Hi, I'd like us to build a camera crawler for sewer and storm mains: a small vehicle that drives up the pipe on the end of a cable and shows the operator every joint and crack. Drain survey contractors will buy it through our dealers, who also service it. Think 150 a year. It's a premium product: a machine stuck under a road costs the customer more than good parts do, but I still don't want money spent where nobody benefits. We're a small machining firm. There's no budget for moulds or casting patterns, and two fitters do all the assembly.

It should work in round pipes from 300 to 600 mm and get the lens within 25 mm of the pipe's centre in all of them. The operator must be able to look all round the wall, keep the picture usable in dirty water, and see behind when reversing. Some dealers will also want to fit six small 75 mm wheels for smaller pipes, so leave that possible. I want at least 10 m a minute while pulling 60 N of cable. Keep it under 18 kg, because one person carries it and lowers it down the manhole on a rope hook. It'll be knocked about and sometimes drowned: IP68, 10 m of water.

It has to run from our existing reel: 366 m of 7 mm cable with three pairs and a screen, rated for 5.3 kN. The crawler must take that full pull when it's hauled out. One pair brings 120 V DC, with 17 ohm in the loop (20 when warm), and the crawler may draw 130 W. The other pairs carry CAN and video. The reel has the stop button. Camera and cable must come off by hand on site, in gloves, and it must be impossible to plug them in wrongly.

The designer's answer:

**What the pipe asks for**

The 300 mm pipe sets the width and the 600 mm pipe sets the lift. Tyres of 160 x 48 mm, 217 mm over both sides, fit inside a 261 mm circle: the tread's outer corner lies 106.5 out and 75 from the axle, so 2 x √(106.5² + 75²). On a curved wall they stand on that corner. The pipe's centre is then 31 mm above the axles in a 300 pipe (√(150² − 106.5²) − 75) and 205 mm in a 600 pipe. The lens must cover that range.

At 15 kg the crawler weighs 147 N. Pulling 60 N of cable needs a friction coefficient of 0.41, so weight low down is useful. The hull holds about half a litre of metal: 4.3 kg in brass, 1.4 kg in aluminium. An aluminium hull would raise the coefficient needed to about 0.51. Brass wins, and it also machines easily.

**Six driven ends from two motors**

One motor per wheel does not fit. An 80 mm gear motor cannot lie across a 76 mm hull, and four in line need 320 mm of a 244 mm bay. So there is one 26 mm motor per side, lying lengthwise, one ahead of the middle axles and one behind. Each drives its middle axle through 2:1 bevel gears. Five spur gears per side, module 1 with 42 teeth, turn all three axles the same way. A chain would need a tensioner inside a sealed chamber. At 9 N m the tooth force is 9/0.021 = 430 N.

The axles are 84 mm apart. Large tyres go on the outer four, with 8 mm between front and rear. The middle ends carry caps. Six 75 mm wheels would have 9 mm between them.

**Raising the lens without tilting it**

A single arm would tilt the camera through the whole lift angle. A parallelogram keeps it level. Links of 194 mm between 2 and 72 degrees raise it by 194 x (sin 72 − sin 2) = 178 mm. Links of 160 mm over the same angles would leave the lens 32 mm low in a 600 pipe, outside the target.

A motor on the lift shaft would need a brake. Instead a Tr8 x 1.5 screw pulls a 15 mm lever through two rods. Its lead angle is 3.8 degrees, under the 8.8 of friction at 0.15, so it holds without power.

**Looking all round**

The fork rolls and the head pans, both endlessly. Cables with end stops would force the operator to unwind, so each axis has a six-way slip ring. Tolerance rings slip under a knock, at about one and a half times the small gearboxes' rated torque. The head turns its window past a fixed rubber blade, so wiping needs no motor of its own. A small camera in the rear block looks back.

The zoom camera sits well back in the head, with its end sunk 2.5 mm into the head's back. Close behind the window, its lens would stand 34.5 − 5.5 = 29 mm off the roll axis when turned to the wall, 4 mm too far. It lies 11.5 mm behind the window's face instead, and so 23 mm off the axis.

| Axis | Needed | Available |
|---|---|---|
| Wheels, each side | 60 N x 0.08 m / 2 = 2.4 N m | 2.8 x 2 x 0.9 = 5 N m; 9 at the current limit |
| Lift | (1.7 kg x 0.194 + 0.55 kg x 0.097) x 9.81 = 3.8 N m with the links level; 270 N at the nut; 0.43 N m at the screw with friction of 0.15 | 0.7 N m at the screw |
| Roll | 0.08 N m for 0.83 kg 10 mm off the axis, plus seal drag | 0.4 x 38/18 x 0.9 = 0.76 N m; slips at 1.2 |
| Pan | drag of seals and blade, to be measured | 0.15 x 56/18 x 0.9 = 0.42 N m; slips at 0.7 |

The lift's worst point is at the bottom. At 72 degrees the lever's arm shrinks from 14.2 to 8.9 mm, but the torque falls to 1.2 N m, so the nut sees about 130 N. The wheel axles run in two bearings each. The bevel pinions have double-row bearings of their own, so the motor shafts carry torque only.

**Hauling it out**

The 5.3 kN must not pass through the conductors. Two 3 mm ropes run from a clamp on the cable to a cone on the plug. From there the pull goes through the nut and socket into four M5 screws.

- Rope stops on the cone: 2650 N / 22.6 mm² = 117 N/mm².
- Plug at its 14.6 mm neck, 8 mm bore: 5300/117 = 45 N/mm².
- Nut on the plug's collar: 5300/113 = 47 N/mm².
- Socket flange beside its block: 2650 x 4.5 / 212 = 56 N/mm².
- Screws: 1325/14.2 = 93 N/mm².

Hauled backwards, the motors generate. A 47 ohm resistor, switched on at 38.8 V, burns 32 W into the hull's floor.

On its way down the manhole the crawler hangs on its strap, and someone may stand below. Twice the weight, 300 N, is too little for that. The strap is laid out for 7 x 18 x 9.81 = 1240 N, the 18 kg limit times the usual factor for textile slings. A hook draws its legs to about 60 degrees, with 1240/(2 x sin 60) = 716 N in each.

- Aramid webbing, 16 x 1.5 mm: 716/24 = 30 N/mm².
- Seams, which take half a leg's pull: 358/84 = 4 N a stitch.
- Sleeves over the pins: 716 x (17/4 − 16/8)/6.66 = 242 N/mm². Soft stainless steel would bend at about 200, so they are hard-drawn.
- Pins, at each end: 358/5.03 = 71 N/mm².
- Block screws, of which the rear pair takes most: 620 x 46/35/2 = 407 N each, or 407/3.39 = 120 N/mm².

**Cutting everything from stock**

At 150 a year, with no moulds or patterns, most pieces are cut from bar, block and sheet. That asks for corner radii a cutter can reach: the 46 mm deep bay has 6.5 mm corners. In each side plate the bearing and seal seats are bored in one set-up, and the idler pins line the plate up with the hull.

| Pieces | Material | Process |
|---|---|---|
| Hull | brass C360 | milled |
| Side plates, cover, rear block, links | stainless steel 303 | milled |
| Axles, lift shaft, spindle, trunnions | stainless steel 420 | turned, hardened, ground |
| Tether socket and plug | stainless steel 420 | turned, milled |
| Axle and idler gears | 16MnCr5 | hobbed, case-hardened |
| Lead screw; lever and rods | 42CrMo4 | turned; milled |
| Lead nut | phosphor bronze | milled, tapped |
| Hubs, rims, barrel, lock ring | aluminium 6061-T6 | turned |
| Carrier, fork, head | aluminium 6061-T6 | milled |
| Link bridge, valve plate | aluminium 6061-T6 | laser-cut |
| Cable cover; bumpers | acetal | milled; laser-cut |
| Lamp windows | acrylic | milled, polished |
| Wiper blade | NBR | laser-cut |

Bought parts include the tyres, gear motors, converter, bearings, seals, slip rings, connectors, camera modules, glass and screws.

**Power and wiring**

With every drive at its limit the 36 V rail takes 3.3 A, or 119 W, which is about 130 W at the converter's input. The warm cable then leaves 92 V (1.42 A x 20 ohm lost), and the converter works from 43 V. It sits on a thermal pad in the hull's floor.

The camera's lead lies in a covered groove of the left rear link. It has a free loop at each end, so it need not slide as the lift moves. Where two sockets on one board have different pin-outs, their plugs differ too.

**Hands, gloves and the workshop**

The camera is held by a lugged ring and the tether by a fluted nut. Each has a sprung pawl, so neither works loose. A pin on the camera coupling and a flat on the tether's spigot line things up before the contacts meet.

The fitters mount converter and tether socket first, then both gear trains and side plates. Axle seals go in last, from outside. Motors with their brackets drop in from above, and the boards follow. The cover, with the lift drive already in it, is held 60 mm over the hull while its leads are plugged in. For service the wheels come off with one screw each, and a motor lifts out without opening the gear chamber.

**Check against the brief**

| Target | Verdict |
|---|---|
| 300 to 600 mm pipes | met: the tyres need 261 mm |
| Lens within 25 mm of centre | met on unsquashed tyres: in a 300 pipe the controller sets the lift to 3 degrees, which puts the roll axis 1 mm high (on the lower stop it would be 2.4 mm low); in a 600 it is within 2 mm. Turned to the wall, the lens is then at most 23 + 2 = 25 mm from the centre, so the tyres' squash must be measured; the upper stop leaves 2 mm to make up for it. Whether the window's rim cuts off the picture's corners at the widest zoom is to be tested |
| View all round and behind | met: endless roll and pan, rear camera |
| Usable picture in dirty water | to be tested: blade pressure and wear |
| 10 m/min pulling 60 N | drive met: 25 rpm at 5 N m gives about 12 m/min on the tread's 75 mm corner; grip on slime to be tested |
| Six 75 mm wheels | partly met: the floor clears by 4.5 mm, but the middle hexagons are only 3.7 mm long and need special hubs |
| Under 18 kg | estimated at 15 kg without ballast, to be weighed |
| Lowering on a hook | strap, pins and block screws laid out for 1240 N, as someone may stand below; to be pulled to that load, and the balance tested |
| IP68, 10 m | to be tested: O-rings, double-lip seals, gas-filled housings; lip seals usually stand 0.5 bar and 10 m is 1 bar, so the gas pressure must be fixed first |
| 5.3 kN | met in the machined pieces for a straight pull: 117 N/mm² at most, in aluminium that yields at 276; a slanting pull, which bends the flange and loads the screws unevenly, is still to be worked out; ropes and clamp to be proof-loaded |
| 120 V, 130 W | voltage met: 92 V left at the far end; 130 W needs a converter efficiency of 119/130 = 92%, to be measured, or else lower current limits |
| CAN and video | a pair each; over 366 m CAN must stay at about 125 kbit/s, and the picture is to be tested on the reel |
| Off by hand, cannot be misplugged | keying met on both couplings; they need no tools, but pressing the small pawl levers in gloves is to be tested |
| Premium cost | not costed: prices and the two fitters' hours are needed before release |

Weak spots still open: the lift has no slip clutch, so nobody may push a raised camera down; it needs one, as it will be knocked about. The wheels have no brakes; the drivers short the motors instead, and whether that holds on a slope without power is to be worked out. Air-filled tyres displace about 0.6 litres each, so a drowned crawler loses grip: they alone raise the coefficient needed to 60/(147 − 24) = 0.49. Ballast has to be added from the 3 kg left under the limit.

design.py (build123d, millimetres) builds the pieces and their assembly, and ends with product, the parts list, where each made piece names the folder of its shop programs. Its other words: bodies: what moves as one, the first standing still; joins: how the copies of a body hold; joints: a tree, each at 0 in the pose drawn; stops: copies that meet at the end of a range; loops: pins that close a linkage; couples: gears, screws, belts and cables; rolls: how it runs on the floor; springs: their two ends; cables: drawn only; order: each copy with the way it comes from, and how far; show: about six seconds of the product at work; along: threaded on before the wire is fixed; beside: lies by the product; bends: pressed aside as the other moves; carries: the load of its use; yearly: how many are made in a year; spec: the ratings, loads, sizes and flows of such a product; drives: what moves each axis; tools: tool points with their payload. Part 1 of 5:

FILE: design.py
"""Tethered sewer inspection crawler: six driven axles, parallelogram lift, roll-and-pan camera with a wiper.

The crawler drives toward -y and its left side is +x. Pieces of the body are drawn about the middle of the middle axles,
round pieces about their own z; their profiles are rows of (diameter, z, corner), where a positive corner is a radius
and a negative one a chamfer.
"""
import math

from build123d import *


# ---- Pose, in degrees
LIFT, LIFT_LOW, LIFT_HIGH = 54, 2, 72  # low and high are the stops; the controller slows down 2 degrees before them
ROLL, PAN = -16, 37

# ---- Standards
PITCH = {1.6: 0.35, 2: 0.4, 2.5: 0.45, 3: 0.5, 4: 0.7, 5: 0.8, 6: 1, 8: 1.25}  # ISO 261
CLEAR = {1.6: 1.8, 2: 2.2, 2.5: 2.7, 3: 3.4, 4: 4.5, 5: 5.5, 6: 6.6}  # ISO 273
HEAD = {1.6: 3, 2: 3.8, 2.5: 4.5, 3: 5.5, 4: 7, 5: 8.5, 6: 10}  # ISO 4762
SPOT = {1.6: 3.3, 2: 4.2, 2.5: 4.8, 3: 6, 4: 7.5, 5: 9.5}
SOCKET = {1.6: 1.5, 2: 1.5, 2.5: 2, 3: 2.5, 4: 3, 5: 4, 6: 5}
BEARINGS = {"6700": (10, 15, 3), "6800": (10, 19, 5), "6803": (17, 26, 5), "6900": (10, 22, 6), "6901": (12, 24, 6), "3803": (17, 26, 7)}
SEATS = {name: outside - 0.01 for name, (_, outside, _) in BEARINGS.items()}  # the middle of M7
SLIP = 0.02  # over the outer ring, where a bearing slides into its seat
END_FLOAT = 0.3  # of a shaft between its two bearing seats
LAND = 0.05  # a seal's land is ground this much under the bearing that passes over it
DOWEL_D, DOWEL_SLIP, DOWEL_L, DOWEL_SUNK = 3, 3.05, 8, 5
CORD, GROOVE_W, GROOVE_DEEP = 1.5, 2.1, 1.1  # O-ring cord and its groove
THIN_CORD, THIN_W, THIN_DEEP = 1, 1.3, 0.8  # the same, where walls are narrow
RING_STRETCH = 0.7  # in a coupling that is opened in the field, the groove's inner wall is so much over its O-ring's bore, and holds it
LEAD_IN = 0.4
POINT = math.tan(math.radians(20))  # the point of a 140 degree drill, per mm of radius
KEY_W, KEY_L, LEVER_KEY_L, KEY_SUNK, KEY_TOP = 4, 8, 10, 2.5, 7.8  # DIN 6885 for a 12 mm shaft

# ---- Hull
TYRE_D, AXLE_PITCH = 160, 84
AXLE_Z = TYRE_D / 2
AXLE_YS = (-AXLE_PITCH, 0, AXLE_PITCH)
IDLER_YS = (-AXLE_PITCH / 2, AXLE_PITCH / 2)
HULL_X, HULL_TOP, HULL_BOTTOM, HULL_FRONT, HULL_REAR, HULL_BEVEL = 38, 27, -33, -130, 140, 4
NOSE_Y, NOSE_TOP, NOSE_BOTTOM, CHIN_Y, NOSE_BEVEL = -150, 10, -11, -100, 1.5
TAIL_Y, TAIL_Z = 122, -2
SCOOP_R, SCOOP_Z, NOTCH_X, NOTCH_SAG = 33, 15.5, 19, 2
BAY_X, BAY_Y, BAY_FLOOR, BAY_R = 20, 122, -19, 6.5
CROWN_PIT_Y, CROWN_PIT_FLOOR = 20, -24.5
LEDGE_X, LEDGE_Z, LEDGE_REAR = 26, 18, 126
CHAMBER_X, CHAMBER_R, CHAMBER_BLEND = 27.8, 22.6, 8
INNER_BEARING_X, IDLER_PIN_D, IDLER_PIN_L, IDLER_PIN_X = 21, 10, 20, 21
DECK_SEAL = (29, -125, 129, 9.5)  # half width, front, rear, corner radius
SIDE_SEAL_R = 24.7
SIDE_SCREWS = [(y + dy, z) for y in AXLE_YS for dy in (-19, 19) for z in (-23, 23)] + [(-113, 0), (113, 0)]
COVER_SCREWS = [(s * x, y) for s in (-1, 1) for x, y in ((31, -126), (33.5, -59), (33.5, -25), (33.5, 25), (33.5, 59))]
TAIL_SCREWS, TAIL_SCREW_Z = [(-33.5, 128), (33.5, 128)], 0
COVER_DOWELS = [(33.5, -112), (-33.5, 112)]
PLATE_T, PLATE_Y, PLATE_BOTTOM, PLATE_CORNER, PLATE_BOSS_D, PLATE_BOSS_X = 5.5, 117, -27, 9, 30, 48
PLATE_FACE = HULL_X + PLATE_T
AXLE_SEAL = (12, 20, 4)
CONVERTER, CONVERTER_Y = (22.9, 58.4, 10.4), 72  # a DOSA eighth brick, sunk in the floor of the bay
PAD_T, PAD_SQUEEZED, CONVERTER_ROOM = 2, 1.5, 24  # the gap pad under it, and its pocket's width
CONVERTER_FLOOR = BAY_FLOOR - CONVERTER[2] - PAD_SQUEEZED
CONVERTER_BAR, CONVERTER_SCREWS = (37, 10, 1.5), (-15.5, 15.5)
EARTH_AT, EARTH_RING, EARTH_WASHER, CHUTE_FLOOR = (0, 118.5), 0.8, 0.4, -4  # the earth's screw; the chute that takes the tether's wires down
SUPPLY_PLUG = ((13, BAY_X), (70, 90), (8, 15))  # joins the tether's 120 V pair to the converter
RESISTOR, RESISTOR_AT, RESISTOR_HOLE = (10.4, 16, 3.2), (12, -70), 3.2  # the braking resistor on the floor of the bay; its screw, and how far that is from its rear end
FLOOR_SCREWS = [(x, CONVERTER_Y) for x in CONVERTER_SCREWS] + [EARTH_AT, RESISTOR_AT]

# ---- Wheel drives
GEAR_M, GEAR_Z, GEAR_X, GEAR_W, BACKLASH = 1, 42, 29, 8.2, 0.08
GEAR_SEAT = 12.03  # ground s6 in an H6 bore: the fit alone carries 18 N m or more, and the key backs it
IDLER_BUSH, IDLER_JOURNAL = (10, 14, 10), 9.96  # pressed in, the bush closes to H7, and runs with 0.04 to 0.06 of play
IDLER_PIN = [(0, 0), (IDLER_PIN_D + 0.02, 0, -LEAD_IN), (IDLER_PIN_D + 0.02, CHAMBER_X - IDLER_PIN_X), (IDLER_JOURNAL, CHAMBER_X - IDLER_PIN_X),
             (IDLER_JOURNAL, IDLER_PIN_L, -LEAD_IN), (0, IDLER_PIN_L)]
AXLE_D, AXLE_HEX, AXLE_HEX_X, CROWN_PIN_X, CROWN_END = 12, 9, 50, 18.3, 11.5
HUB_FACE, CAP_FACE, AXLE_SHORT = 58, 54, 0.3  # where the axle's washer bears on a hub and on a cap, and how far short of that the axle ends
AXLE_TIP_D, LAND_X = 10, (44, 48.3)  # a 30 degree cone leads the seal from the tip onto its land, and seats the hub
AXLE_CONE = (AXLE_D - LAND - AXLE_TIP_D) / (AXLE_HEX_X - LAND_X[1])
BEVEL_M, BEVEL_PINION_Z, BEVEL_CROWN_Z, BEVEL_FACE, MOTOR_OFFSET = 1.5, 15, 30, 8, 2.5
MOTOR_FACE, BRACKET_T, BRACKET_EAR_X, BRACKET_EAR_T, BRACKET_TOP = 34, 10, 23, 3, 15
PINION_SHOULDER, MOTOR_SCREW_GRIP, PINION_RELIEF = MOTOR_FACE - BRACKET_T, 2.6, (23, 0.3)
BRACKET_ARM = (17.3, 11, 4)  # inner side, lower edge, end
BRACKET_SCREW_YS, BRACKET_DOWEL_Y = (8, 30), 19
PULL_DOWEL, PULL_DOWEL_SLIP = (4, 10, 2.5, 5), 4.05  # diameter, length, the puller's thread and its depth
PULL_DOWEL_SUNK = PULL_DOWEL[1] - BRACKET_EAR_T
MESH_TRAVEL = 5.6  # a drive unit is lowered so far out of mesh; its end then clears the wall of the bay by 2.4
BRACKET_SCREWS = [(s * BRACKET_EAR_X, t * y) for t in (-1, 1) for s in (-1, 1) for y in BRACKET_SCREW_YS]
BRACKET_DOWELS = [(s * BRACKET_EAR_X, t * BRACKET_DOWEL_Y) for t in (-1, 1) for s in (-1, 1)]
# Gear motors: diameter, length, boss diameter, shaft diameter, shaft length, screw, screw circle, screws
DRIVE_MOTOR = (26, 80, 12, 6, 18, 2.5, 19, 4)
DRIVE_MOTOR_PARTS = (35, 40)  # lengths of the three-stage gearbox and of the motor; the rest is the encoder, whose lead leaves at its side
LIFT_MOTOR = (22, 52, 10, 4, 12, 2, 17, 4)
ROLL_MOTOR = (16, 34, 6, 3, 9, 1.6, 11, 2)
PAN_MOTOR = (12, 26, 4, 3, 6.5, 1.6, 9, 2)
AXLE_MIDDLE = [(10, 27), (11.9, 27, -0.2), (11.9, 27.9), (11.5, 27.9), (11.5, GEAR_X), (11.9, GEAR_X),  # groove for a DIN 471 circlip
               (GEAR_SEAT, GEAR_X + LEAD_IN), (GEAR_SEAT, GEAR_X + GEAR_W), (15, GEAR_X + GEAR_W), (15, HULL_X), (AXLE_D, HULL_X), (AXLE_D, LAND_X[0]),
               (AXLE_D - LAND, LAND_X[0]), (AXLE_D - LAND, LAND_X[1]), (AXLE_TIP_D, AXLE_HEX_X)]
AXLE, DRIVE_AXLE = ([(0, start), (10, start, -LEAD_IN), *AXLE_MIDDLE, (AXLE_TIP_D, face - AXLE_SHORT, -LEAD_IN), (0, face - AXLE_SHORT)]
                    for start, face in ((INNER_BEARING_X - 0.5, HUB_FACE), (CROWN_END, CAP_FACE)))
AXLE_GEAR = [(AXLE_D, 0, -LEAD_IN), (GEAR_M * (GEAR_Z + 2), 0), (GEAR_M * (GEAR_Z + 2), GEAR_W), (AXLE_D, GEAR_W, -LEAD_IN)]
IDLER_GEAR = [(IDLER_BUSH[1], 0, -LEAD_IN), *AXLE_GEAR[1:3], (IDLER_BUSH[1], GEAR_W, -LEAD_IN)]

# ---- Wheels
TYRE_X, TYRE_W, TREAD, TREAD_PITCHES = 84.5, 48, 2.2, 16
TREAD_ROWS = [(0, 79.7, 0, [0.5]), (-8.6, 78.7, -14, [0, 1]), (8.6, 78.7, 14, [0, 1]), (-15, 76.5, -27, [0.5]), (15, 76.5, 27, [0.5])]  # across, radius, lean, places in a pitch
RIM_D, BEAD_D, RIM_IN, RIM_SPLIT, RIM_OUT, RIM_T, RIM_PILOT = 93, 80, 63, 83, 106, 3.5, 30
BEAD_W, CROWN_D = RIM_OUT - RIM_T - TYRE_X, TYRE_D - 2 * TREAD
CARCASS = [(BEAD_D, BEAD_W), (RIM_D + 1, BEAD_W), (RIM_D + 8, 22.5, 4), (123, TYRE_W / 2 + 0.3, 9), (132, 22.5), (CROWN_D - 12, 20, 7), (CROWN_D, 7, 24)]  # half a section
INNER_TUBE, TUBE_AIR = [(BEAD_D, 13), (120, 21, 9), (CROWN_D - 8, 12, 9)], [(BEAD_D + 2, 12), (120, 19.8, 8), (CROWN_D - 10, 11.4, 8)]
SIDEWALL_RIBS, SIDEWALL_RIB_W = [(104, 23.3), (129, 23.8)], 1.4  # diameter, half the width over them
KNOB = [(-9.5, 0), (-6, 1.6), (-6, 3.5), (-2, 2.7), (0, 4), (2, 2.7), (6, 3.5), (6, 1.6), (9.5, 0)]
SHOULDER_LUG = [(67, 20), (67, 23.2), (75, 22), (76.4, 17), (71, 17)]
BOLT_CIRCLE, BOLT_SEAT, VALVE_Z, VALVE_ANGLE = 52, 68.5, 93, 45
VALVE_D, VALVE_HOLE = 7.7, 8.5  # Schrader thread 8V1 to ISO 4570, and its hole in the rim
SKIRT_X, SKIRT_FLOOR, CAP_END = 45, 48.5, 59  # the caps end short of the tyres' shoulder lugs
WHEEL_TURN = 3 * 360 / GEAR_Z
HUB_SKIRT = [(AXLE_HEX, AXLE_HEX_X + (AXLE_TIP_D - AXLE_HEX) / AXLE_CONE), (AXLE_TIP_D + (AXLE_HEX_X - SKIRT_FLOOR) * AXLE_CONE, SKIRT_FLOOR),
             (PLATE_BOSS_D + 1, SKIRT_FLOOR, 0.3), (PLATE_BOSS_D + 1, SKIRT_X)]  # the axle's seat, and a dirt labyrinth over the plate's boss
HUB = [*HUB_SKIRT, (38, SKIRT_X, -0.8), (38, RIM_IN, 2), (RIM_D, RIM_IN, 1.5), (RIM_D, RIM_IN + RIM_T, 1), (BEAD_D, RIM_IN + RIM_T, 1), (BEAD_D, RIM_SPLIT, -0.8),
       (RIM_PILOT - 0.1, RIM_SPLIT), (RIM_PILOT - 0.1, RIM_SPLIT + RIM_T, -LEAD_IN), (24, RIM_SPLIT + RIM_T, -0.5), (24, HUB_FACE, 0.5), (AXLE_HEX, HUB_FACE)]
RIM = [(RIM_PILOT, RIM_SPLIT, -LEAD_IN), (BEAD_D, RIM_SPLIT, -0.8), (BEAD_D, RIM_OUT - RIM_T, 1), (RIM_D, RIM_OUT - RIM_T, 1), (RIM_D, RIM_OUT, 1.5),
       (BEAD_D - 2 * RIM_T, RIM_OUT, 2.5), (BEAD_D - 2 * RIM_T, RIM_SPLIT + RIM_T, 2), (RIM_PILOT, RIM_SPLIT + RIM_T)]
AXLE_CAP = [*HUB_SKIRT, (44, SKIRT_X, -0.5), (44, CAP_END, 10), (20, CAP_END, -0.6), (20, CAP_FACE, 0.5), (AXLE_HEX, CAP_FACE)]

# ---- Top cover and what stands on it
DECK, DECK_BEVEL = 34, 0.8
SPINE_X, SPINE_FRONT, SPINE_TOP, SPINE_BLEND = 14, -85, 45, 6
HUMP_X, HUMP_FRONT, HUMP_REAR, HUMP_TOP, HUMP_FLARE = 17, 52, 96.5, 57.5, (50, 60)
WELL_X, WELL_FRONT, WELL_REAR, WELL_TOP, WELL_R = 11.6, 56, 94.2, 55.2, 4.2
WIREWAY_X, WIREWAY_FRONT, WIREWAY_TOP = 13.6, 59, 34.5
TUNNEL_FRONT, TUNNEL_STEP, TUNNEL_TOP, VAULT_X = -41, 10, 38.5, 8.3
ROOF_X, ROOFS, ROOF_TOP = 25, [(-120, -34), (89, 125)], 30.2  # room over the boards
LUG_W, LUG_L, LUG_TOP = 5.5, 12, 39.8
BLOCK_FRONT, BLOCK_REAR, BLOCK_TOP, BLOCK_FOOT, BLOCK_BEVEL = -79, 8, 56, 48, 0.6
STRAP_W, STRAP_T, STRAP_PINS, STRAP_PIN_Z, RAMP_L = 16, 1.5, (-74, 3), 52, 25
STRAP_SLEEVE = (3.2, 4.5, STRAP_W + 1)  # bore, outside, length
STRAP_TAIL, TACKS, TACK_W, TACK_T = 24, (13, 19), 2.5, 0.3  # the sewn overlap; the bar tacks, from the pin along the leg
TAPE_W, TAPE_T = 7, 0.3  # the reflective tape on the bow
BLOCK_SCREWS = [(s * 11.7, y) for s in (-1, 1) for y in (-82, -43, -8)]
CABLE_COVER_TOP, CABLE_COVER_STEP, CABLE_COVER_SCREWS, GLAND_AT = 58, 0.5, [(-11.5, 13), (11.5, 13)], (5, 51)
REAR_FRONT, REAR_TOP, REAR_TOP_X, REAR_SHOULDER, REAR_LEAN, REAR_EYE_Z, REAR_WIRE_Y = HUMP_REAR + 0.2, 57.5, 21, 44, 8, 45.5, 107.5
TYPE_PLATE = (19, 108, 128, 1.5)  # half width, from, to, depth
REAR_SCREWS, REAR_SEAL = [(-12, REAR_WIRE_Y), (12, REAR_WIRE_Y)], (19, 100, 115, 6)
REAR_CAMERA = (14, 22, 110)  # diameter, length, y of its back
REAR_WIRE_BUSH = (4.5, 7)  # bore, outside
REAR_GLASS = (17, 2)
FILL_VALVE_AT = (0, 102.5)

# ---- Lift
LINK, FRONT_PIVOT, PIVOT_STEP = 194, (43, 36.5), (35.5, 9)
REAR_PIVOT = (FRONT_PIVOT[0] + PIVOT_STEP[0], FRONT_PIVOT[1] + PIVOT_STEP[1])
PIVOT_BUSH = (6, 8, 4, 12, 1)  # bore, outside, length, flange, its thickness
PIVOT_HEAD_D, PIVOT_HEAD_H, PIVOT_THREAD = 9.5, 2, 6
FRONT_LINK_X, FRONT_LINK_T, FRONT_EYE, FRONT_BAR = 33, 6, 6.8, (-1.5, 9)
LUG_X = FRONT_LINK_X - PIVOT_BUSH[4]
REAR_LINK_X, REAR_LINK_T, REAR_BAR = 25.8, 6, (-6.5, 6.5)
CRANK_X, CRANK_ARM, CRANK_HEX = 21.3, 10.5, 8.5
PEG_D, PEG_L = 8, 2.3  # two pegs, on the shaft and on the crank, turn each rear link
WIRE_GROOVE = (28, 168, -2.5, 4.2)  # from, to, across, width and depth
STRIP, STRIP_T, STRIP_SCREWS = (50, 146), 1.5, [(56, 3.2), (98, 3.2), (140, 3.2)]
BRIDGE, BRIDGE_T, BRIDGE_SCREWS = (LINK - 46, LINK - 14), 1.5, (LINK - 42, LINK - 18)
CAP_T, CAP_SIZE, CAP_SCREWS, LIFT_SEAL = 4, (28, 22.6), [(y, z) for y in (-10.5, 10.5) for z in (-7.5, 7.5)], (10, 17, 3)
CAP_O_RING, CAP_RECESS = 19.5, 21.8
# The lift's drive: a self-locking lead screw, whose nut pulls a lever on the lift shaft by two rods
LEAD_D, LEAD_PITCH, LEAD_Z = 8, 1.5, 26.5  # Tr8 x 1.5, ISO 2904
LEVER_R, LEVER_W, LEVER_HUB_R, LEVER_TIP_R, LEVER_LEAN = 15, 11, 9.3, 4.5, 32  # with the links level, it leans so far back from straight down
ROD_L, ROD_T, ROD_W, ROD_EYE, ROD_PIN_D, ROD_X, LEVER_PIN_L = 32, 2.5, 6.4, 4, 5, 5.6, 16
NUT_L, NUT_H = 12, 13


def lever_pin(lift):
    lean = math.radians(LEVER_LEAN - lift)
    return REAR_PIVOT[0] + LEVER_R * math.sin(lean), REAR_PIVOT[1] - LEVER_R * math.cos(lean)


def nut_y(lift):
    y, z = lever_pin(lift)
    return y - math.sqrt(ROD_L ** 2 - (z - LEAD_Z) ** 2)


NUT_STOP = round(nut_y(LIFT_HIGH) - NUT_L / 2, 2)  # the nut meets its guide's front wall
LEAD_BUSH, TAIL_BUSH, LEAD_WASHER = (8, 11, 5, 14, 1.5), (4, 7, 3), (6, 14, 1)  # bore, outside, length, flange, its thickness
COLLAR_D, COLLAR_L, LEAD_FLOAT, LEAD_RELIEF, LEAD_END = 13, 5, 0.1, 2.3, 61.3
COLLAR_REAR = NUT_STOP - LEAD_BUSH[2]
COLLAR_FRONT = COLLAR_REAR - COLLAR_L
LEAD_SET_SCREW = COLLAR_FRONT + COLLAR_L / 2
POST, POST_X, POST_TOP = (LEAD_END + 0.2, LEAD_END + 0.2 + TAIL_BUSH[2]), 5.3, 31.2
LEAD_SCREW = [(4.02, COLLAR_FRONT, -0.3), (COLLAR_D, COLLAR_FRONT, -0.3), (COLLAR_D, COLLAR_REAR, -0.3), (LEAD_D, COLLAR_REAR), (LEAD_D, NUT_STOP), (6, NUT_STOP), (6, NUT_STOP + LEAD_RELIEF),
              (LEAD_D, NUT_STOP + LEAD_RELIEF), (LEAD_D, LEAD_END, -0.8), (TAIL_BUSH[0], LEAD_END), (TAIL_BUSH[0], POST[1], -0.3), (0, POST[1]),
              (0, COLLAR_FRONT + 8 + 2 * POINT), (4.02, COLLAR_FRONT + 8)]
GUIDE_FRONT, GUIDE_REAR = COLLAR_FRONT - LEAD_WASHER[2] - LEAD_FLOAT, 90.5
GUIDE_X, GUIDE_BOTTOM, GUIDE_TOP, GUIDE_HOUSING_TOP, GUIDE_R = 10, 16.5, 33, 36, 2.1
GUIDE_SLOT_X, GUIDE_FLOOR, GUIDE_GAP, GUIDE_GAP_FLOOR = ROD_X + ROD_T + 0.2, LEAD_Z - NUT_H / 2 - 0.1, (57, 72), 23
GUIDE_FLANGE_Z, GUIDE_FLANGE_X, GUIDE_EAR_X, GUIDE_EARS = 19.5, 16.5, 19.5, [(37, 52), (76, 85)]
GUIDE_SCREWS, GUIDE_DOWELS = [(s * 16.5, y) for s in (-1, 1) for y in (41, 80.5)], [(s * 16.5, 48) for s in (-1, 1)]
LIFT_PLATE_T, LIFT_PLATE_SCREWS = 4, [(-13.5, -4), (13.5, -4)]
LIFT_SHOULDER, LIFT_HEX_END, LIFT_END, LIFT_TIP_D = HUMP_X - BEARINGS["6800"][2] - END_FLOAT / 2, REAR_LINK_X - 0.2, REAR_LINK_X + PEG_L, 9.3
LIFT_LAND = (HUMP_X, CRANK_X - 0.6)  # a 30 degree cone leads the seal onto it
LIFT_JOURNAL = [(10, LIFT_SHOULDER), (10, LIFT_LAND[0]), (10 - LAND, LIFT_LAND[0]), (10 - LAND, LIFT_LAND[1]), (LIFT_TIP_D, CRANK_X), (LIFT_TIP_D, LIFT_HEX_END, -0.3),
                (PEG_D - 0.04, LIFT_HEX_END), (PEG_D - 0.04, LIFT_END, -0.3), (0, LIFT_END)]
LIFT_SHAFT = [*[(d, -z, *corner) for d, z, *corner in LIFT_JOURNAL[::-1]], (11.9, -LIFT_SHOULDER, -0.2), (11.9, -LEVER_W / 2 - 1.1), (11.5, -LEVER_W / 2 - 1.1), (11.5, -LEVER_W / 2),
              (11.9, -LEVER_W / 2), (12.02, -LEVER_W / 2 + 0.4), (12.02, LEVER_W / 2),  # groove for a DIN 471 circlip
              (15, LEVER_W / 2), (15, LEVER_W / 2 + 2), (12, LEVER_W / 2 + 2), (12, LIFT_SHOULDER, -0.2), *LIFT_JOURNAL]
ANGLE_RING = (11.94, 16, 3, -11.2)  # bore, outside, width, x

# ---- Camera carrier, about its front pivot
CAMERA_DROP, CARRIER_FRONT, CARRIER_STEP, CARRIER_REAR, CARRIER_TOP, CARRIER_FLOOR, CARRIER_PORT_Z = 15, -7, 13, 42, 15, 0.75, -13
CARRIER_X, CARRIER_REAR_X, CARRIER_BEVEL = LUG_X, REAR_LINK_X - PIVOT_BUSH[4], 1.5
BUFFER, BUFFERS = (10, 10, 4), [(-19, 25.5), (19, 25.5)]  # diameter, height, stud: the lowered camera rests on them
LID_X, LID_Y, LID_T, LID_BEVEL, LID_SCREWS = 20, (-5, 37), 7.5, 1, [(x, y) for x in (-17, 17) for y in (-1.5, 31)]
LID_SEAL, ELBOW_AT, ELBOW_H, ELBOW_SHANK, WIRING_FLOOR = (14.5, -0.5, 32.5, 6.5), (5, 23), 8, 8.5, 6

# ---- Camera coupling, barrel and roll drive; z runs forward from 3 behind the carrier's face
SOCKET_SEAT = 3
CAMERA_AHEAD = -CARRIER_FRONT - SOCKET_SEAT
COUPLING_FACE, COUPLING_SEAL, SOCKET_SCREW_CIRCLE, CONNECTOR_D = 9, 22, 36, 16
GUIDE_PIN, GUIDE_PIN_AT = (4, 18), (20, 0)  # it enters the camera before the lock ring's thread and the contacts do
GUIDE_PIN_DEEP = SOCKET_SEAT + GUIDE_PIN[1] - COUPLING_FACE
CAMERA_SOCKET = [(CONNECTOR_D, -1, -0.3), (23.95, -1, -LEAD_IN), (23.95, SOCKET_SEAT), (46, SOCKET_SEAT), (46, 6.1), (52, 6.1), (52, COUPLING_FACE, -LEAD_IN), (CONNECTOR_D, COUPLING_FACE, -0.3)]
RING_D, RING_LUG_D, RING_LUG_W, RING_LUGS, RING_TURN, RING_BACK, RING_FRONT, RING_THREAD = 67, 74, 7, 8, -6, 3.2, 18.7, 56
RING_LUG_FRONT, RING_LUG_BEVEL, RING_NOTCHES, RING_NOTCH = 16.2, 1.5, 40, 1.2  # the V notches for the ring's pawl: number, depth
LOCK_RING = [(46.3, RING_BACK, -0.3), (RING_LUG_D, RING_BACK, -RING_LUG_BEVEL), (RING_LUG_D, RING_LUG_FRONT, -RING_LUG_BEVEL), (RING_D - 0.2, RING_LUG_FRONT), (RING_D - 0.2, RING_FRONT),
             (RING_THREAD, RING_FRONT), (RING_THREAD, 9.1), (RING_THREAD + 0.6, 9.1), (RING_THREAD + 0.6, 6.1), (46.3, 6.1)]  # M56 x 1.5
BARREL_D, BARREL_FLAT, BARREL_BACK, BARREL_FRONT, BARREL_WALL, BARREL_SCREW_Z, BARREL_SCREW_RISE = 74, 34.5, 19, 71, 65.5, 24, 2
BARREL_MOUTH, BARREL_BORE, BARREL_RAMP = 66.4, 65.2, (26, 27.6)  # the screw holes lie in the wider mouth, and pass clear of the O-ring
# The lock ring's pawl, about its screw: x runs forward along the barrel, y downward. Its foot reaches through the barrel
LATCH_DROP, LATCH_T, LATCH_SWING, LATCH_HEAD = 10, 4, 15, (6, 1.5)
LATCH_NOSE = (RING_FRONT - RING_NOTCH - BARREL_SCREW_Z, -5.25)
LATCH_NOSE_Y = -LATCH_DROP - LATCH_NOSE[1]
LATCH_FOOT = (-3.5, 2, 0.9, 6.2)  # front face, half width, corner radius, depth
LATCH_WINDOW, LATCH_POCKET_X = (-7.5, -0.8), 28
LATCH_SPRING, LATCH_SPRING_FREE, LATCH_COILS = (29.6, 27, 3.4, 0.5), 8.5, 6  # x, seat, outside, wire
ROLL_SEAL = (25, 32, 4)
BARREL = [(BARREL_MOUTH, BARREL_BACK, -0.4), (BARREL_D, BARREL_BACK, -0.5), (BARREL_D, BARREL_FRONT, 1.5), (ROLL_SEAL[1], BARREL_FRONT, -LEAD_IN), (ROLL_SEAL[1], BARREL_FRONT - 4.2),
          (26, BARREL_FRONT - 4.2), (26, BARREL_WALL), (BARREL_BORE, BARREL_WALL, 0.4), (BARREL_BORE, BARREL_RAMP[1]), (BARREL_MOUTH, BARREL_RAMP[0])]
# Inside the barrel
BASE_FACE, BASE_HUB_D, BASE_FRONT, BASE_FLAT, BASE_SEAL_Z, ROLL_BEARING_ZS = 32, 60, 56, 19.5, 28, (33, 51)
CAMERA_BASE = [(CONNECTOR_D, COUPLING_FACE, -0.3), (RING_THREAD, COUPLING_FACE, -1), (RING_THREAD, 16), (53.8, 16), (53.8, BARREL_BACK), (BARREL_MOUTH - 0.06, BARREL_BACK, -0.3),
               (BARREL_MOUTH - 0.06, BARREL_RAMP[0] - 0.4), (BARREL_BORE - 0.06, BARREL_RAMP[1] - 0.4),
               (BARREL_BORE - 0.06, BASE_SEAL_Z), (BARREL_BORE - 2 * GROOVE_DEEP, BASE_SEAL_Z), (BARREL_BORE - 2 * GROOVE_DEEP, BASE_SEAL_Z + GROOVE_W), (BARREL_BORE - 0.06, BASE_SEAL_Z + GROOVE_W),
               (BARREL_BORE - 0.06, BASE_FACE, -0.6), (BASE_HUB_D, BASE_FACE), (BASE_HUB_D, BASE_FRONT, -0.5), (SEATS["6803"], BASE_FRONT, -LEAD_IN),
               (SEATS["6803"], ROLL_BEARING_ZS[0]), (24, ROLL_BEARING_ZS[0]), (24, 27.5), (35, 27.5), (35, 22.5), (24, 22.5), (24, 19), (CONNECTOR_D, 19)]
ROLL_M, ROLL_GEAR_Z, ROLL_PINION_Z, ROLL_GEAR_AT, ROLL_GEAR_W, ROLL_MOTOR_ANGLE = 0.8, 38, 18, 60.5, 4.5, 228
ROLL_CENTRES = ROLL_M * (ROLL_GEAR_Z + ROLL_PINION_Z) / 2
ROLL_PLATE_T, ROLL_PLATE_SCREWS, BASE_WIRE_R, BASE_WIRE_D = 3.5, (0, 150, 290), 18.7, 9
ROLL_CLUTCH, PAN_CLUTCH = (20, 21), (6, 7)  # tolerance rings, which slip before a gearbox is overloaded: shaft, bore
MAGNET, ROLL_MAGNET_R, PAN_MAGNET_X = (8, 3), 21.8, -20  # they mark the home of roll and pan
ROLL_RING, SPINDLE_BACK, SPINDLE_FRONT, SPINDLE_SCREW_CIRCLE = (12.4, 20), 30.5, 75.5, 19  # slip ring capsule: diameter, length
SPINDLE_LAND = (ROLL_GEAR_AT + ROLL_GEAR_W, SPINDLE_FRONT - 1.4)  # a 30 degree cone leads the seal onto it
SPINDLE = [(12.5, SPINDLE_BACK, -0.3), (17, SPINDLE_BACK, -LEAD_IN), (17, 31.9), (16.2, 31.9), (16.2, 33), (17, 33), (17, BASE_FRONT), (19.6, BASE_FRONT), (19.6, ROLL_GEAR_AT - 0.8),
           (ROLL_CLUTCH[0], ROLL_GEAR_AT), (ROLL_CLUTCH[0], SPINDLE_LAND[0]), (25, SPINDLE_LAND[0]), (25, SPINDLE_LAND[1]), (23.4, SPINDLE_FRONT),
           (6.5, SPINDLE_FRONT), (6.5, 53), (12.5, 53)]
ROLL_GEAR = [(ROLL_CLUTCH[1], 0, -LEAD_IN), (ROLL_M * (ROLL_GEAR_Z + 2), 0), (ROLL_M * (ROLL_GEAR_Z + 2), ROLL_GEAR_W), (ROLL_CLUTCH[1], ROLL_GEAR_W, -LEAD_IN)]
SPINDLE_VENT_Z = 58  # lets the fill gas into the barrel
ROLL_SPACER = [(17.1, 0), (19.6, 0, -0.2), (19.6, ROLL_BEARING_ZS[1] - ROLL_BEARING_ZS[0] - 5, -0.2), (17.1, ROLL_BEARING_ZS[1] - ROLL_BEARING_ZS[0] - 5)]
ROLL_PINION = [(3.05, 0), (ROLL_M * (ROLL_PINION_Z + 2), 0), (ROLL_M * (ROLL_PINION_Z + 2), ROLL_GEAR_W), (3.05, ROLL_GEAR_W)]

# ---- Fork, about the pan axis
PAN_AHEAD, FORK_X, FORK_Z, FORK_FRONT, FORK_HOLLOW_R = 131, 26.5, 28, 33, 41.5
FORK_REAR = PAN_AHEAD - BARREL_FRONT - 0.5
ARM_EDGE, ARM_CROWN, ARM_TIP_R, BULGE_CROWN, LOWER_FLAT, LOWER_FLAT_Y = 32, 36.5, 40, 38.5, 35, (-18, 30)
BULGE_END = (51, 34)  # the lower arm's bulge runs out toward the barrel: from y, down to z
BUMPER_R, BUMPER_BACK, BUMPER_Z, BUMPER_T, BUMPER_SCREW_Y = 41.5, -26, 31, 3, -32
UPPER_LIP, LOWER_LIP = 16, 20  # half widths of the lips over the bumpers
ARM_SCREW_Z = FORK_Z + 2.5
ARM_SCREWS, BULGE_SCREWS = [(s * 23.5, y) for s in (-1, 1) for y in (38.5, 56.3)], [(-5.5, 46), (5.5, 46)]
ARM_DOWELS, ARM_DOWEL_L, ARM_DOWEL_SUNK = [(-18, 51), (18, 51)], 6, 3.5
WIPER_X, WIPER_FLOOR, WIPER_Z, WIPER_BAR, WIPER_SCREWS = 14, 45, 20, (14.2, 25.5, 5.3), [(22.8, -1), (22.8, 13)]  # the bar: from, to, height
BLADE_ANGLE, BLADE_T, BLADE_ROOT, BLADE_TIP, BLADE_Z = 24, 1, 46, 33.5, 17  # it points at the pan axis, and folds either way; root and tip are radii
VALVE_AT, VALVE_PLATE, VALVE_SCREW_STEP = (50, -14), (22.5, 8.5, 1.5), 7.8
SIGHT_R, SIGHT_AT = 26, (-47, 30, 0)
FORK_WIRE_Y, SPINDLE_SCREW_Y = 50, 49.5
PLUG_ROOM, PLUG_FLOOR, FORK_PLUG = (11, 45.5, 55.5, 3.2), 14, ((-4.5, 4.5), (45.5, 49.5), (16, 25))  # for the plug between the slip rings and its slack: half width, front, rear, corner radius
ARM_WAY_D, ARM_WAY_Z, ARM_WAY_END, ARM_WAY_TOP, ARM_PLUG_L, WAY_O_RING = 5, 32.7, 2.5, 34.5, 5.5, 9  # the drilled way for the head's wires
VALVE_THREAD, VALVE_RECESS = 8, 5 + 2 * THIN_W
TRUNNION_D, TRUNNION_FLANGE, TRUNNION_PIN_R, PAN_BEARING_Z, PAN_SEAL = 20, 2.5, 7.5, 19.8, (12, 18, 3)
UPPER_FLANGE_D, UPPER_FLANGE, UPPER_FLANGE_SCREWS = 25, 1.5, (-9.5, 9.5)
PAN_FLOAT = 0.2  # the upper bearing slides on its trunnion to where the head holds it, and is set there with retaining compound
PAN_SHOULDER, PAN_SHOULDER_D = PAN_BEARING_Z + BEARINGS["6700"][2], 10.8
PAN_LAND = PAN_SHOULDER + 1  # a 30 degree cone leads the seal onto it, and its lip runs 0.8 or more beyond the cone
PAN_RING, PAN_VENT = (6.4, 11), (1.5, 3.9)  # slip ring capsule: diameter, length; the gas way past it: width, reach
UPPER_TRUNNION = [(6.5, 19.2), (9.98, 19.2, -LEAD_IN), (9.98, PAN_SHOULDER + PAN_FLOAT), (PAN_SHOULDER_D, PAN_SHOULDER + PAN_FLOAT), (12, PAN_LAND + PAN_FLOAT), (12, FORK_Z),
                  (UPPER_FLANGE_D - 0.05, FORK_Z), (UPPER_FLANGE_D - 0.05, FORK_Z + UPPER_FLANGE, -0.3), (6.5, FORK_Z + UPPER_FLANGE, -0.3)]
PAN_M, PAN_GEAR_Z, PAN_PINION_Z, PAN_GEAR_AT, PAN_GEAR_W = 0.5, 56, 18, 15.5, 3
PAN_PILOT = 12.8  # the lower trunnion ends in a slot of the head's shelf, and so sets the gears' centres
PAN_CENTRES = PAN_M * (PAN_GEAR_Z + PAN_PINION_Z) / 2
LOWER_TRUNNION = [(0, PAN_PILOT), (PAN_CLUTCH[0], PAN_PILOT, -LEAD_IN), (PAN_CLUTCH[0], PAN_GEAR_AT + PAN_GEAR_W), (10, PAN_GEAR_AT + PAN_GEAR_W, -LEAD_IN), (10, PAN_SHOULDER),
                  (PAN_SHOULDER_D, PAN_SHOULDER), (12, PAN_LAND), (12, FORK_Z), (TRUNNION_D - 0.05, FORK_Z), (TRUNNION_D - 0.05, FORK_Z + TRUNNION_FLANGE, -LEAD_IN), (0, FORK_Z + TRUNNION_FLANGE)]
PAN_GEAR = [(PAN_CLUTCH[1], 0, -0.3), (PAN_M * (PAN_GEAR_Z + 2), 0), (PAN_M * (PAN_GEAR_Z + 2), PAN_GEAR_W), (PAN_CLUTCH[1], PAN_GEAR_W, -0.3)]
PAN_PINION = [(3.05, 0), (PAN_M * (PAN_PINION_Z + 2), 0), (PAN_M * (PAN_PINION_Z + 2), PAN_GEAR_W), (3.05, PAN_GEAR_W)]

# ---- Head, about the pan axis
HEAD_X, HEAD_Z, HEAD_R, FACE_BACK, SHELL_REAR = 29, 27.5, 1.5, -26, 19.5
FACE_Y, FACE_FLAT, FACE_EDGE, BACK_Y, BACK_FLAT, BACK_EDGE = -34.5, 16.5, -28, 31, 10, 22
HEAD_SCREWS = [(x, z) for x in (-17, 17) for z in (-24, 24)]
ROOM_X, ROOM_Z, ROOM_R, HEAD_SEAL_OFF, HEAD_SEAL_R = 26, 19, 3.2, 1.5, 26
LENS_D, LENS_HOLE, LENS_LIP = 30, 32, 1.2
GASKET_BORE, GASKET_T, GASKET_GAP = 30.6, 2, 1.6  # squeezed by 0.4, it holds the glass on its retainer with twice the force of 10 m of water
LENS_FLANGE, LENS_BACK, RETAINER_BORE, RETAINER_EAR = 35, -29.7, 29, (5, 1.6)  # the stepped glass is clamped from inside; an ear: width, thickness
LAMP_R, LAMP_W, LAMP_SPAN, LAMP_SEAT = 22, 7, 25, -28.6
LAMP_BOARD_D, LAMP_BOARD_BORE, LAMP_BOARD_T, LAMP_SCREWS = 49.2, 29, 1, [(x, z) for x in (-14.5, 14.5) for z in (-14.5, 14.5)]
LAMP_BOARD_SEAT = FACE_BACK - LAMP_BOARD_T - 0.2
ZOOM = (26, 24, -19, 22, 24)  # width, height, front, rear, lens diameter; so far back, the lens is 23 off the roll axis when it looks at the wall
SHELF_T, SHELF_FRONT, SHELF_WALL, SHELF_SCREWS, ZOOM_SCREWS = 3, -18, 3, [(-19, -9), (19, -9)], [(-9, -7), (9, -7), (0, 17)]
SHELF_TONGUE = (6, 2)  # round the zoom block's rear screw: half width, reach into the head's back
SHELF_RIB = (-21.3, 4, -6)  # carries the head board: inner face, rear end, top; the rear ears are as low, under the way of the plugs
BACK_ROOMS = [((-13, 13), (0, ROOM_Z), 8), ((-18, 18), (-1, 15), 5.5), ((-22, 0), (-5.5, 14), 3.5),
              ((-14.5, 14.5), (-16.5, 6), 3)]  # in the back, for the wires (two), behind the head board's plugs, and for the zoom block's end: across, up, depth

# ---- Tether; z runs rearward from the hull's rear face
TETHER_Z, TETHER_FLANGE, TETHER_BLOCK, TETHER_BLOCK_END, TETHER_FACE = 12.5, (45, 26, 7), 26, 47, 62
TETHER_SCREWS = [(x, z) for x in (-17.5, 17.5) for z in (-8, 8)]
SPIGOT_D, SPIGOT_FLAT, TETHER_MATE, INSERT = 15, 6.4, 55, (11, 12)  # the plug's flatted spigot keys it before the contacts meet; an insert: diameter, length
TETHER_SEAL, TETHER_WAY, PLUG_COLLAR = 16, 12.5, 70
TETHER_SOCKET = [(8, -6), (15.96, -6, -LEAD_IN), (15.96, -4.1), (16 - 2 * GROOVE_DEEP, -4.1), (16 - 2 * GROOVE_DEEP, -2), (15.96, -2), (15.96, 0), (51, 0), (51, TETHER_FLANGE[2]),
                 (43, TETHER_FLANGE[2]), (43, TETHER_BLOCK_END), (21.8, TETHER_BLOCK_END), (21.8, 50), (24, 50), (24, TETHER_FACE, -1),
                 (INSERT[0], TETHER_FACE), (INSERT[0], TETHER_MATE - INSERT[1]), (8, TETHER_MATE - INSERT[1])]  # M24 x 1.5
CONE_FRONT, CONE_THREAD_END, PLUG_END, GLAND_THREAD = 92, 112, 130, 8.5
TETHER_PLUG = [(INSERT[0], TETHER_MATE), (SPIGOT_D, TETHER_MATE, -LEAD_IN), (SPIGOT_D, TETHER_FACE), (21.8, TETHER_FACE, -LEAD_IN), (21.8, PLUG_COLLAR), (18, PLUG_COLLAR), (18, CONE_FRONT),
               (14.6, CONE_FRONT), (14.6, CONE_FRONT + 3), (16, CONE_FRONT + 3), (16, PLUG_END, -0.6), (8, PLUG_END), (8, TETHER_MATE + INSERT[1]), (INSERT[0], TETHER_MATE + INSERT[1])]  # M16 x 1
TETHER_NUT_D, NUT_FRONT, NUT_FLUTES, FLUTE_START, NUT_NOTCHES, NUT_NOTCH = 31, 50, 8, 56, 16, (3, 1.1)  # a notch: width, depth
TETHER_NUT = [(24, NUT_FRONT), (TETHER_NUT_D, NUT_FRONT, -0.3), (TETHER_NUT_D, 80, -2.5), (18.2, 80, -0.3), (18.2, PLUG_COLLAR), (22.4, PLUG_COLLAR), (22.4, 66), (24.4, 66), (24.4, 62.5), (24, 62.5)]
TETHER_CONE = [(16, CONE_FRONT), (28, CONE_FRONT), (36, 102, 6), (36, 110, 6), (23, PLUG_END - 0.2, 1.5), (16.4, PLUG_END - 0.2, -0.3), (16.4, CONE_THREAD_END), (16, CONE_THREAD_END)]
ROPE_D, ROPE_X, ROPE_STOP, ROPE_SEAT = 3, 12.5, (6.3, 12), 110  # the swaged stop: diameter, length
ROPE_NOTCHES = [(ROPE_STOP[0] + 0.2, CONE_FRONT, 99.5), (4.2, 118, PLUG_END)]  # where the holes leave the cone: width, from, to
# The nut's pawl, on top of the socket; x runs to the left, y rearward
PAWL_PIVOT, PAWL_T, PAWL_SWING, PAWL_SHOULDER, PAWL_HEEL = (8.5, 43.5), 3, 10, 43, (-11, 1.5)  # the heel: x, corner radius
PAWL_LUG = (-6, 31, 3.6)  # inner side, front, height

PAWL_SPRING = (-9, 34, 1.6, 2.4, 0.35)  # x, seat, height, outside, wire
PAWL_SPRING_FREE, PAWL_COILS = 10.5, 10
TETHER_D, TOW_CLAMP_AT, TOW_CLAMP_WAY = 7, (-110, 420, 11), (-0.8, 0.6, 0)

# ---- Boards: width, from, to, mounting holes
BOARD_T, BOARD_HOLE = 1.6, 2.2
DRIVE_BOARD = (51, -116, -37, [(x, y) for x in (-22.7, 22.7) for y in (-112, -41)])
POWER_BOARD = (51, 95, 124, [(x, y) for x in (-22.7, 22.7) for y in (99, 118)])
POWER_NOTCH = (9, 117)  # the wires come up through it: half width, front
CAMERA_BOARD = (44, 33, 56, [(-18.5, 37), (18.5, 52)])
HEAD_BOARD = (27, -18, 13, [(10.5, -14.5), (10.5, 1)])
CAMERA_BOARD_LIFT = 1.5
# Where their sockets stand
DRIVE_SOCKETS = {"harness": (-11.5, -66), "left": (-2, -106), "right": (-9, -50), "lift": (9, -53), "brake": (16, -109.8)}
POWER_SOCKETS = {"converter": (-9, 110), "tether": (13, 119.6), "harness": (-9.7, 99.6), "camera": (13, 101.5), "rear camera": (3.9, 103.1), "angle": (3.9, 97.8)}
CAMERA_SOCKETS = {"coupling": (0, 52.7), "roll": (10.1, 53.8), "slip ring": (-10.6, 52.7)}
HEAD_SOCKETS = {"slip ring": (-6, -14.7), "lamp": (2.5, -14.7), "zoom": (-6.7, 9.3), "pan": (3.2, 10.4)}
LAMP_SOCKET = (19.6, 0)


# ======== Shapes that several pieces share


def sin(degrees):
    return math.sin(math.radians(degrees))


def cos(degrees):
    return math.cos(math.radians(degrees))


def polar(radius, degrees):
    return radius * cos(degrees), radius * sin(degrees)


def circle_of(diameter, count, start=45):
    return [polar(diameter / 2, start + k * 360 / count) for k in range(count)]


def on(point, way):
    """A place at point whose z looks along way."""
    return Location(Plane(point, z_dir=way))


UP, DOWN, AHEAD, BEHIND, LEFT, RIGHT = (0, 0, 1), (0, 0, -1), (0, -1, 0), (0, 1, 0), (1, 0, 0), (-1, 0, 0)


def outline(points, plane=Plane.XY):
    """A polygon through (u, v) or (u, v, corner)."""
    with BuildSketch(plane) as sketch:
        with BuildLine():
            Polyline(*[p[:2] for p in points], close=True)
        make_face()
        for u, v, corner in (p for p in points if len(p) == 3):
            vertex = sketch.vertices().sort_by_distance((u, v, 0))[0]
            fillet(vertex, corner) if corner > 0 else chamfer(vertex, -corner)
    return sketch.sketch


def mirrored(half):
    return half + [(-p[0], *p[1:]) for p in half[::-1]]


def section(profile):
    """Half the section of a round piece, to be revolved about z."""
    return outline([(p[0] / 2, *p[1:]) for p in profile], Plane.XZ)


def block(x, y, z, radius=0, mode=Mode.ADD):
    """A box between two values on each axis, with rounded upright edges."""
    corners = [(x[0], y[0]), (x[1], y[0]), (x[1], y[1]), (x[0], y[1])]
    extrude(outline([(*c, radius) if radius else c for c in corners], Plane.XY.offset(z[0])), z[1] - z[0], dir=UP, mode=mode)


def both(half):
    return -half, half


def sink(*rows):
    """A round hole at the current places, through rows of (diameter, depth)."""
    points = [(0, 0, -rows[0][1]), *[(d / 2, 0, -depth) for d, depth in rows]] + ([(0, 0, -rows[-1][1])] if rows[-1][0] else [])
    add(Solid.revolve(Face(Wire.make_polygon(points)), 360, Axis.Z), mode=Mode.SUBTRACT)


def drilled(d, depth, above=0):
    sink((d, -above), (d, depth), (0, depth + POINT * d / 2))


def tapped(d, grip, above=0):
    """A blind thread for a screw that enters by grip: the tap goes 1.6 pitches further, and the drill 2 more."""
    core, thread = d - PITCH[d], grip + 1.6 * PITCH[d]
    sink((d, -above), (d, thread), (core, thread), (core, thread + 2 * PITCH[d]), (0, thread + 2 * PITCH[d] + POINT * core / 2))


def counterbored(d, depth, above):
    """A screw's hole under the face that its head bears on."""
    sink((SPOT[d], -above), (SPOT[d], 0), (CLEAR[d], 0), (CLEAR[d], depth))


def countersunk(d, depth, above=0):
    rim = 2.24 * d
    sink(*([(rim, -above)] if above else []), (rim, 0), (CLEAR[d], (rim - CLEAR[d]) / 2), (CLEAR[d], depth))


def notch(at, edge, d, z):
    """Opens a screw's counterbore at (x, y) to the nearer side."""
    x, y = at
    block(sorted((x, math.copysign(edge, x))), (y - SPOT[d] / 2, y + SPOT[d] / 2), z, mode=Mode.SUBTRACT)


def seat(d, depth):
    """A bored seat with a lead-in."""
    sink((d + 2 * LEAD_IN, 0), (d, LEAD_IN), (d, depth))


def hexagon(across, plane=Plane.XY):
    with BuildSketch(plane) as sketch:
        RegularPolygon(across / 2, 6, major_radius=False)
    return sketch.sketch


def cut_hexagon(across, z, length):
    """Flats on a shaft, from z on."""
    with BuildSketch(Plane.XY.offset(z)) as waste:
        Circle(across)
        RegularPolygon(across / 2, 6, major_radius=False, mode=Mode.SUBTRACT)
    extrude(waste.sketch, length, dir=UP, mode=Mode.SUBTRACT)


def cut_keyseat(z, length):
    with BuildSketch(Plane((AXLE_D / 2 - KEY_SUNK, 0, z), (0, 0, 1), LEFT)) as keyseat:
        SlotOverall(length, KEY_W)
    extrude(keyseat.sketch, KEY_W, mode=Mode.SUBTRACT)


def teeth(module, count, plane=Plane.XY, helix=0, backlash=BACKLASH):
    """The outline of a 20 degree involute gear with a tooth on +x."""
    pitch = module * count / 2 / cos(helix)
    pressure = math.atan(math.tan(math.radians(20)) / cos(helix))
    base, root, tip = pitch * math.cos(pressure), pitch - 1.25 * module, pitch + module

    def half(r):
        angle = math.acos(min(base / r, 1))
        return math.degrees(math.pi / 2 / count - backlash / 2 / pitch + math.tan(pressure) - pressure - math.tan(angle) + angle)

    radii = (max(base, root), pitch, tip)
    edges, step = [], 360 / count
    for middle in (k * step for k in range(count)):
        for side in (-1, 1):
            edges.append(Edge.make_three_point_arc(*[polar(r, middle + side * half(r)) for r in radii]))
            if base > root:
                edges.append(Edge.make_line(polar(root, middle + side * half(base)), polar(base, middle + side * half(base))))
        edges.append(Edge.make_three_point_arc(*[polar(tip, middle + side * half(tip)) for side in (-1, 0, 1)]))
        edges.append(Edge.make_line(polar(root, middle + half(radii[0])), polar(root, middle + step - half(radii[0]))))
    return plane * Face(Wire(edges))


def track(half_width, front, rear, radius, grow=0):
    """The line of an O-ring that lies round a rectangle."""
    x, y0, y1, r = half_width + grow, front - grow, rear + grow, radius + grow
    return outline([(-x, y0, r), (x, y0, r), (x, y1, r), (-x, y1, r)])


def scallops(radius):
    """The outline that runs at one distance round the five gears of a side, along y."""
    with BuildSketch() as sketch:
        with Locations(*[(0, y) for y in AXLE_YS + IDLER_YS]):
            Circle(radius)
        fillet([v for v in sketch.vertices() if 1 < abs(v.X) < radius - 1], CHAMBER_BLEND + CHAMBER_R - radius)
    return sketch.sketch


def cut_groove(line, plane, width=GROOVE_W, deep=GROOVE_DEEP):
    """An O-ring groove into the face at plane, along line(grow)."""
    extrude(plane * (line(width / 2) - line(-width / 2)), deep, dir=-plane.z_dir, mode=Mode.SUBTRACT)


def cut_ring_groove(diameter, width=GROOVE_W, deep=GROOVE_DEEP):
    """The same, round, at the current places."""
    floor = Plane.XY.offset(-deep)
    add(Solid.make_cylinder((diameter + width) / 2, deep, floor) - Solid.make_cylinder((diameter - width) / 2, deep, floor), mode=Mode.SUBTRACT)


def cut_bevel(edge, outward, width):
    """A chamfer along a straight edge and on past its ends; seen from outward, the metal lies left of the edge."""
    start, end = map(Vector, edge)
    along = (end - start).normalized()
    plane = Plane(start - along * 10, Vector(outward).cross(along), along)
    extrude(outline([(width + 1, 1), (-1, 1), (-1, -width - 1)], plane), (end - start).length + 20, dir=along, mode=Mode.SUBTRACT)


def make_turned(profile):
    with BuildPart() as piece:
        revolve(section(profile), Axis.Z)
    return piece.part


def make_gear(profile, module, count):
    with BuildPart() as gear:
        revolve(section(profile), Axis.Z)
        extrude(teeth(module, count), profile[2][1], dir=UP, mode=Mode.INTERSECT)
    return gear.part


SIDE_PLANES = [Plane((s * HULL_X, 0, 0), (0, 0, -1), (s, 0, 0)) for s in (1, -1)]


# ======== Hull and wheel drives


NOSE_EDGES = [((HULL_FRONT, HULL_TOP), (NOSE_Y, NOSE_TOP)), ((NOSE_Y, NOSE_TOP), (NOSE_Y, NOSE_BOTTOM)), ((NOSE_Y, NOSE_BOTTOM), (CHIN_Y, HULL_BOTTOM))]


def make_hull():
    with BuildPart() as hull:
        side = [(NOSE_Y, NOSE_BOTTOM), (CHIN_Y, HULL_BOTTOM), (TAIL_Y, HULL_BOTTOM), (HULL_REAR, TAIL_Z), (HULL_REAR, HULL_TOP), (HULL_FRONT, HULL_TOP), (NOSE_Y, NOSE_TOP)]
        extrude(outline(side, Plane.YZ), HULL_X, both=True)
        front = [(-HULL_X, HULL_BOTTOM, -HULL_BEVEL), (HULL_X, HULL_BOTTOM, -HULL_BEVEL), (HULL_X, HULL_TOP), (-HULL_X, HULL_TOP)]
        extrude(outline(front, Plane.XZ), -NOSE_Y, both=True, mode=Mode.INTERSECT)
        for side in (-1, 1):
            for edge in NOSE_EDGES:
                cut_bevel([(side * HULL_X, *end) for end in edge[::side]], (side, 0, 0), NOSE_BEVEL)
        # The scoop takes the lowered camera
        with BuildSketch(Plane.XZ.offset(-HULL_FRONT)):
            with Locations((0, SCOOP_Z)):
                Circle(SCOOP_R)
                Rectangle(2 * SCOOP_R, SCOOP_R, align=(Align.CENTER, Align.MIN))
        extrude(amount=HULL_FRONT - NOSE_Y, mode=Mode.SUBTRACT)
        with BuildSketch(Plane.XY.offset(HULL_BOTTOM)):
            with BuildLine():
                Polyline((-NOTCH_X, HULL_FRONT), (-NOTCH_X, NOSE_Y), (NOTCH_X, NOSE_Y), (NOTCH_X, HULL_FRONT), (NOTCH_X - 2, HULL_FRONT))
                ThreePointArc((NOTCH_X - 2, HULL_FRONT), (0, HULL_FRONT + NOTCH_SAG), (2 - NOTCH_X, HULL_FRONT))
                Line((2 - NOTCH_X, HULL_FRONT), (-NOTCH_X, HULL_FRONT))
            make_face()
        extrude(amount=HULL_TOP - HULL_BOTTOM, dir=UP, mode=Mode.SUBTRACT)
        # Motor bay and the ledge for the boards
        block(both(BAY_X), both(BAY_Y), (BAY_FLOOR, HULL_TOP), BAY_R, Mode.SUBTRACT)
        block(both(LEDGE_X), (-BAY_Y, LEDGE_REAR), (LEDGE_Z, HULL_TOP), BAY_R, Mode.SUBTRACT)
        block(both(BAY_X), both(CROWN_PIT_Y), (CROWN_PIT_FLOOR, BAY_FLOOR), BAY_R, Mode.SUBTRACT)
        block(both(CONVERTER_ROOM / 2), [CONVERTER_Y + y for y in both(CONVERTER[1] / 2 + BAY_R - 0.7)], (CONVERTER_FLOOR, BAY_FLOOR), BAY_R, Mode.SUBTRACT)
        block(both(BAY_R + 0.5), (BAY_Y - 2 * BAY_R, LEDGE_REAR), (CHUTE_FLOOR, LEDGE_Z), BAY_R, Mode.SUBTRACT)
        with Locations(*[(x, y, BAY_FLOOR) for x, y in FLOOR_SCREWS]):
            tapped(3, 4.8)
        cut_groove(lambda grow: track(*DECK_SEAL, grow), Plane.XY.offset(HULL_TOP))
        with Locations(*[(x, y, HULL_TOP) for x, y in COVER_SCREWS]):
            tapped(3, 6.2)
        with Locations(*[(x, y, LEDGE_Z) for x, y in BRACKET_SCREWS]):
            tapped(3, 7)
        with Locations(*[(x, y, LEDGE_Z) for x, y in BRACKET_DOWELS]):
            drilled(PULL_DOWEL[0], PULL_DOWEL_SUNK + 1)
        with Locations(*[(x, y, HULL_TOP) for x, y in COVER_DOWELS]):
            drilled(DOWEL_D, DOWEL_SUNK + 1)
        with Locations(*[(x, y, LEDGE_Z) for x, y in DRIVE_BOARD[3] + POWER_BOARD[3]]):
            tapped(2, 4.4)
        with Locations(*[on((x, y, TAIL_SCREW_Z), DOWN) for x, y in TAIL_SCREWS]):
            counterbored(3, HULL_TOP - TAIL_SCREW_Z, -HULL_BOTTOM)
        # Gear chambers with the inner bearing seats and idler pins
        for plane in SIDE_PLANES:
            way = plane.z_dir
            extrude(plane * scallops(CHAMBER_R), HULL_X - CHAMBER_X, dir=-way, mode=Mode.SUBTRACT)
            with Locations(*[on(way * CHAMBER_X + (0, y, 0), way) for y in AXLE_YS]):
                seat(SEATS["6900"], CHAMBER_X - INNER_BEARING_X)
                Hole(18.5 / 2, CHAMBER_X - BAY_X)
            with Locations(*[on(way * CHAMBER_X + (0, y, 0), way) for y in IDLER_YS]):
                seat(IDLER_PIN_D, CHAMBER_X - IDLER_PIN_X)
                Hole(3, CHAMBER_X - BAY_X)
            with Locations(*[on(way * HULL_X + (0, y, z), way) for y, z in SIDE_SCREWS]):
                tapped(3, 5.6)
        # Seat of the tether socket
        with Locations(on((0, HULL_REAR, TETHER_Z), BEHIND)):
            seat(16, 6.5)
            Hole(TETHER_WAY / 2, HULL_REAR - LEDGE_REAR + BAY_R)
        with Locations(*[on((x, HULL_REAR, TETHER_Z + z), BEHIND) for x, z in TETHER_SCREWS]):
            tapped(5, 9)
    return hull.part
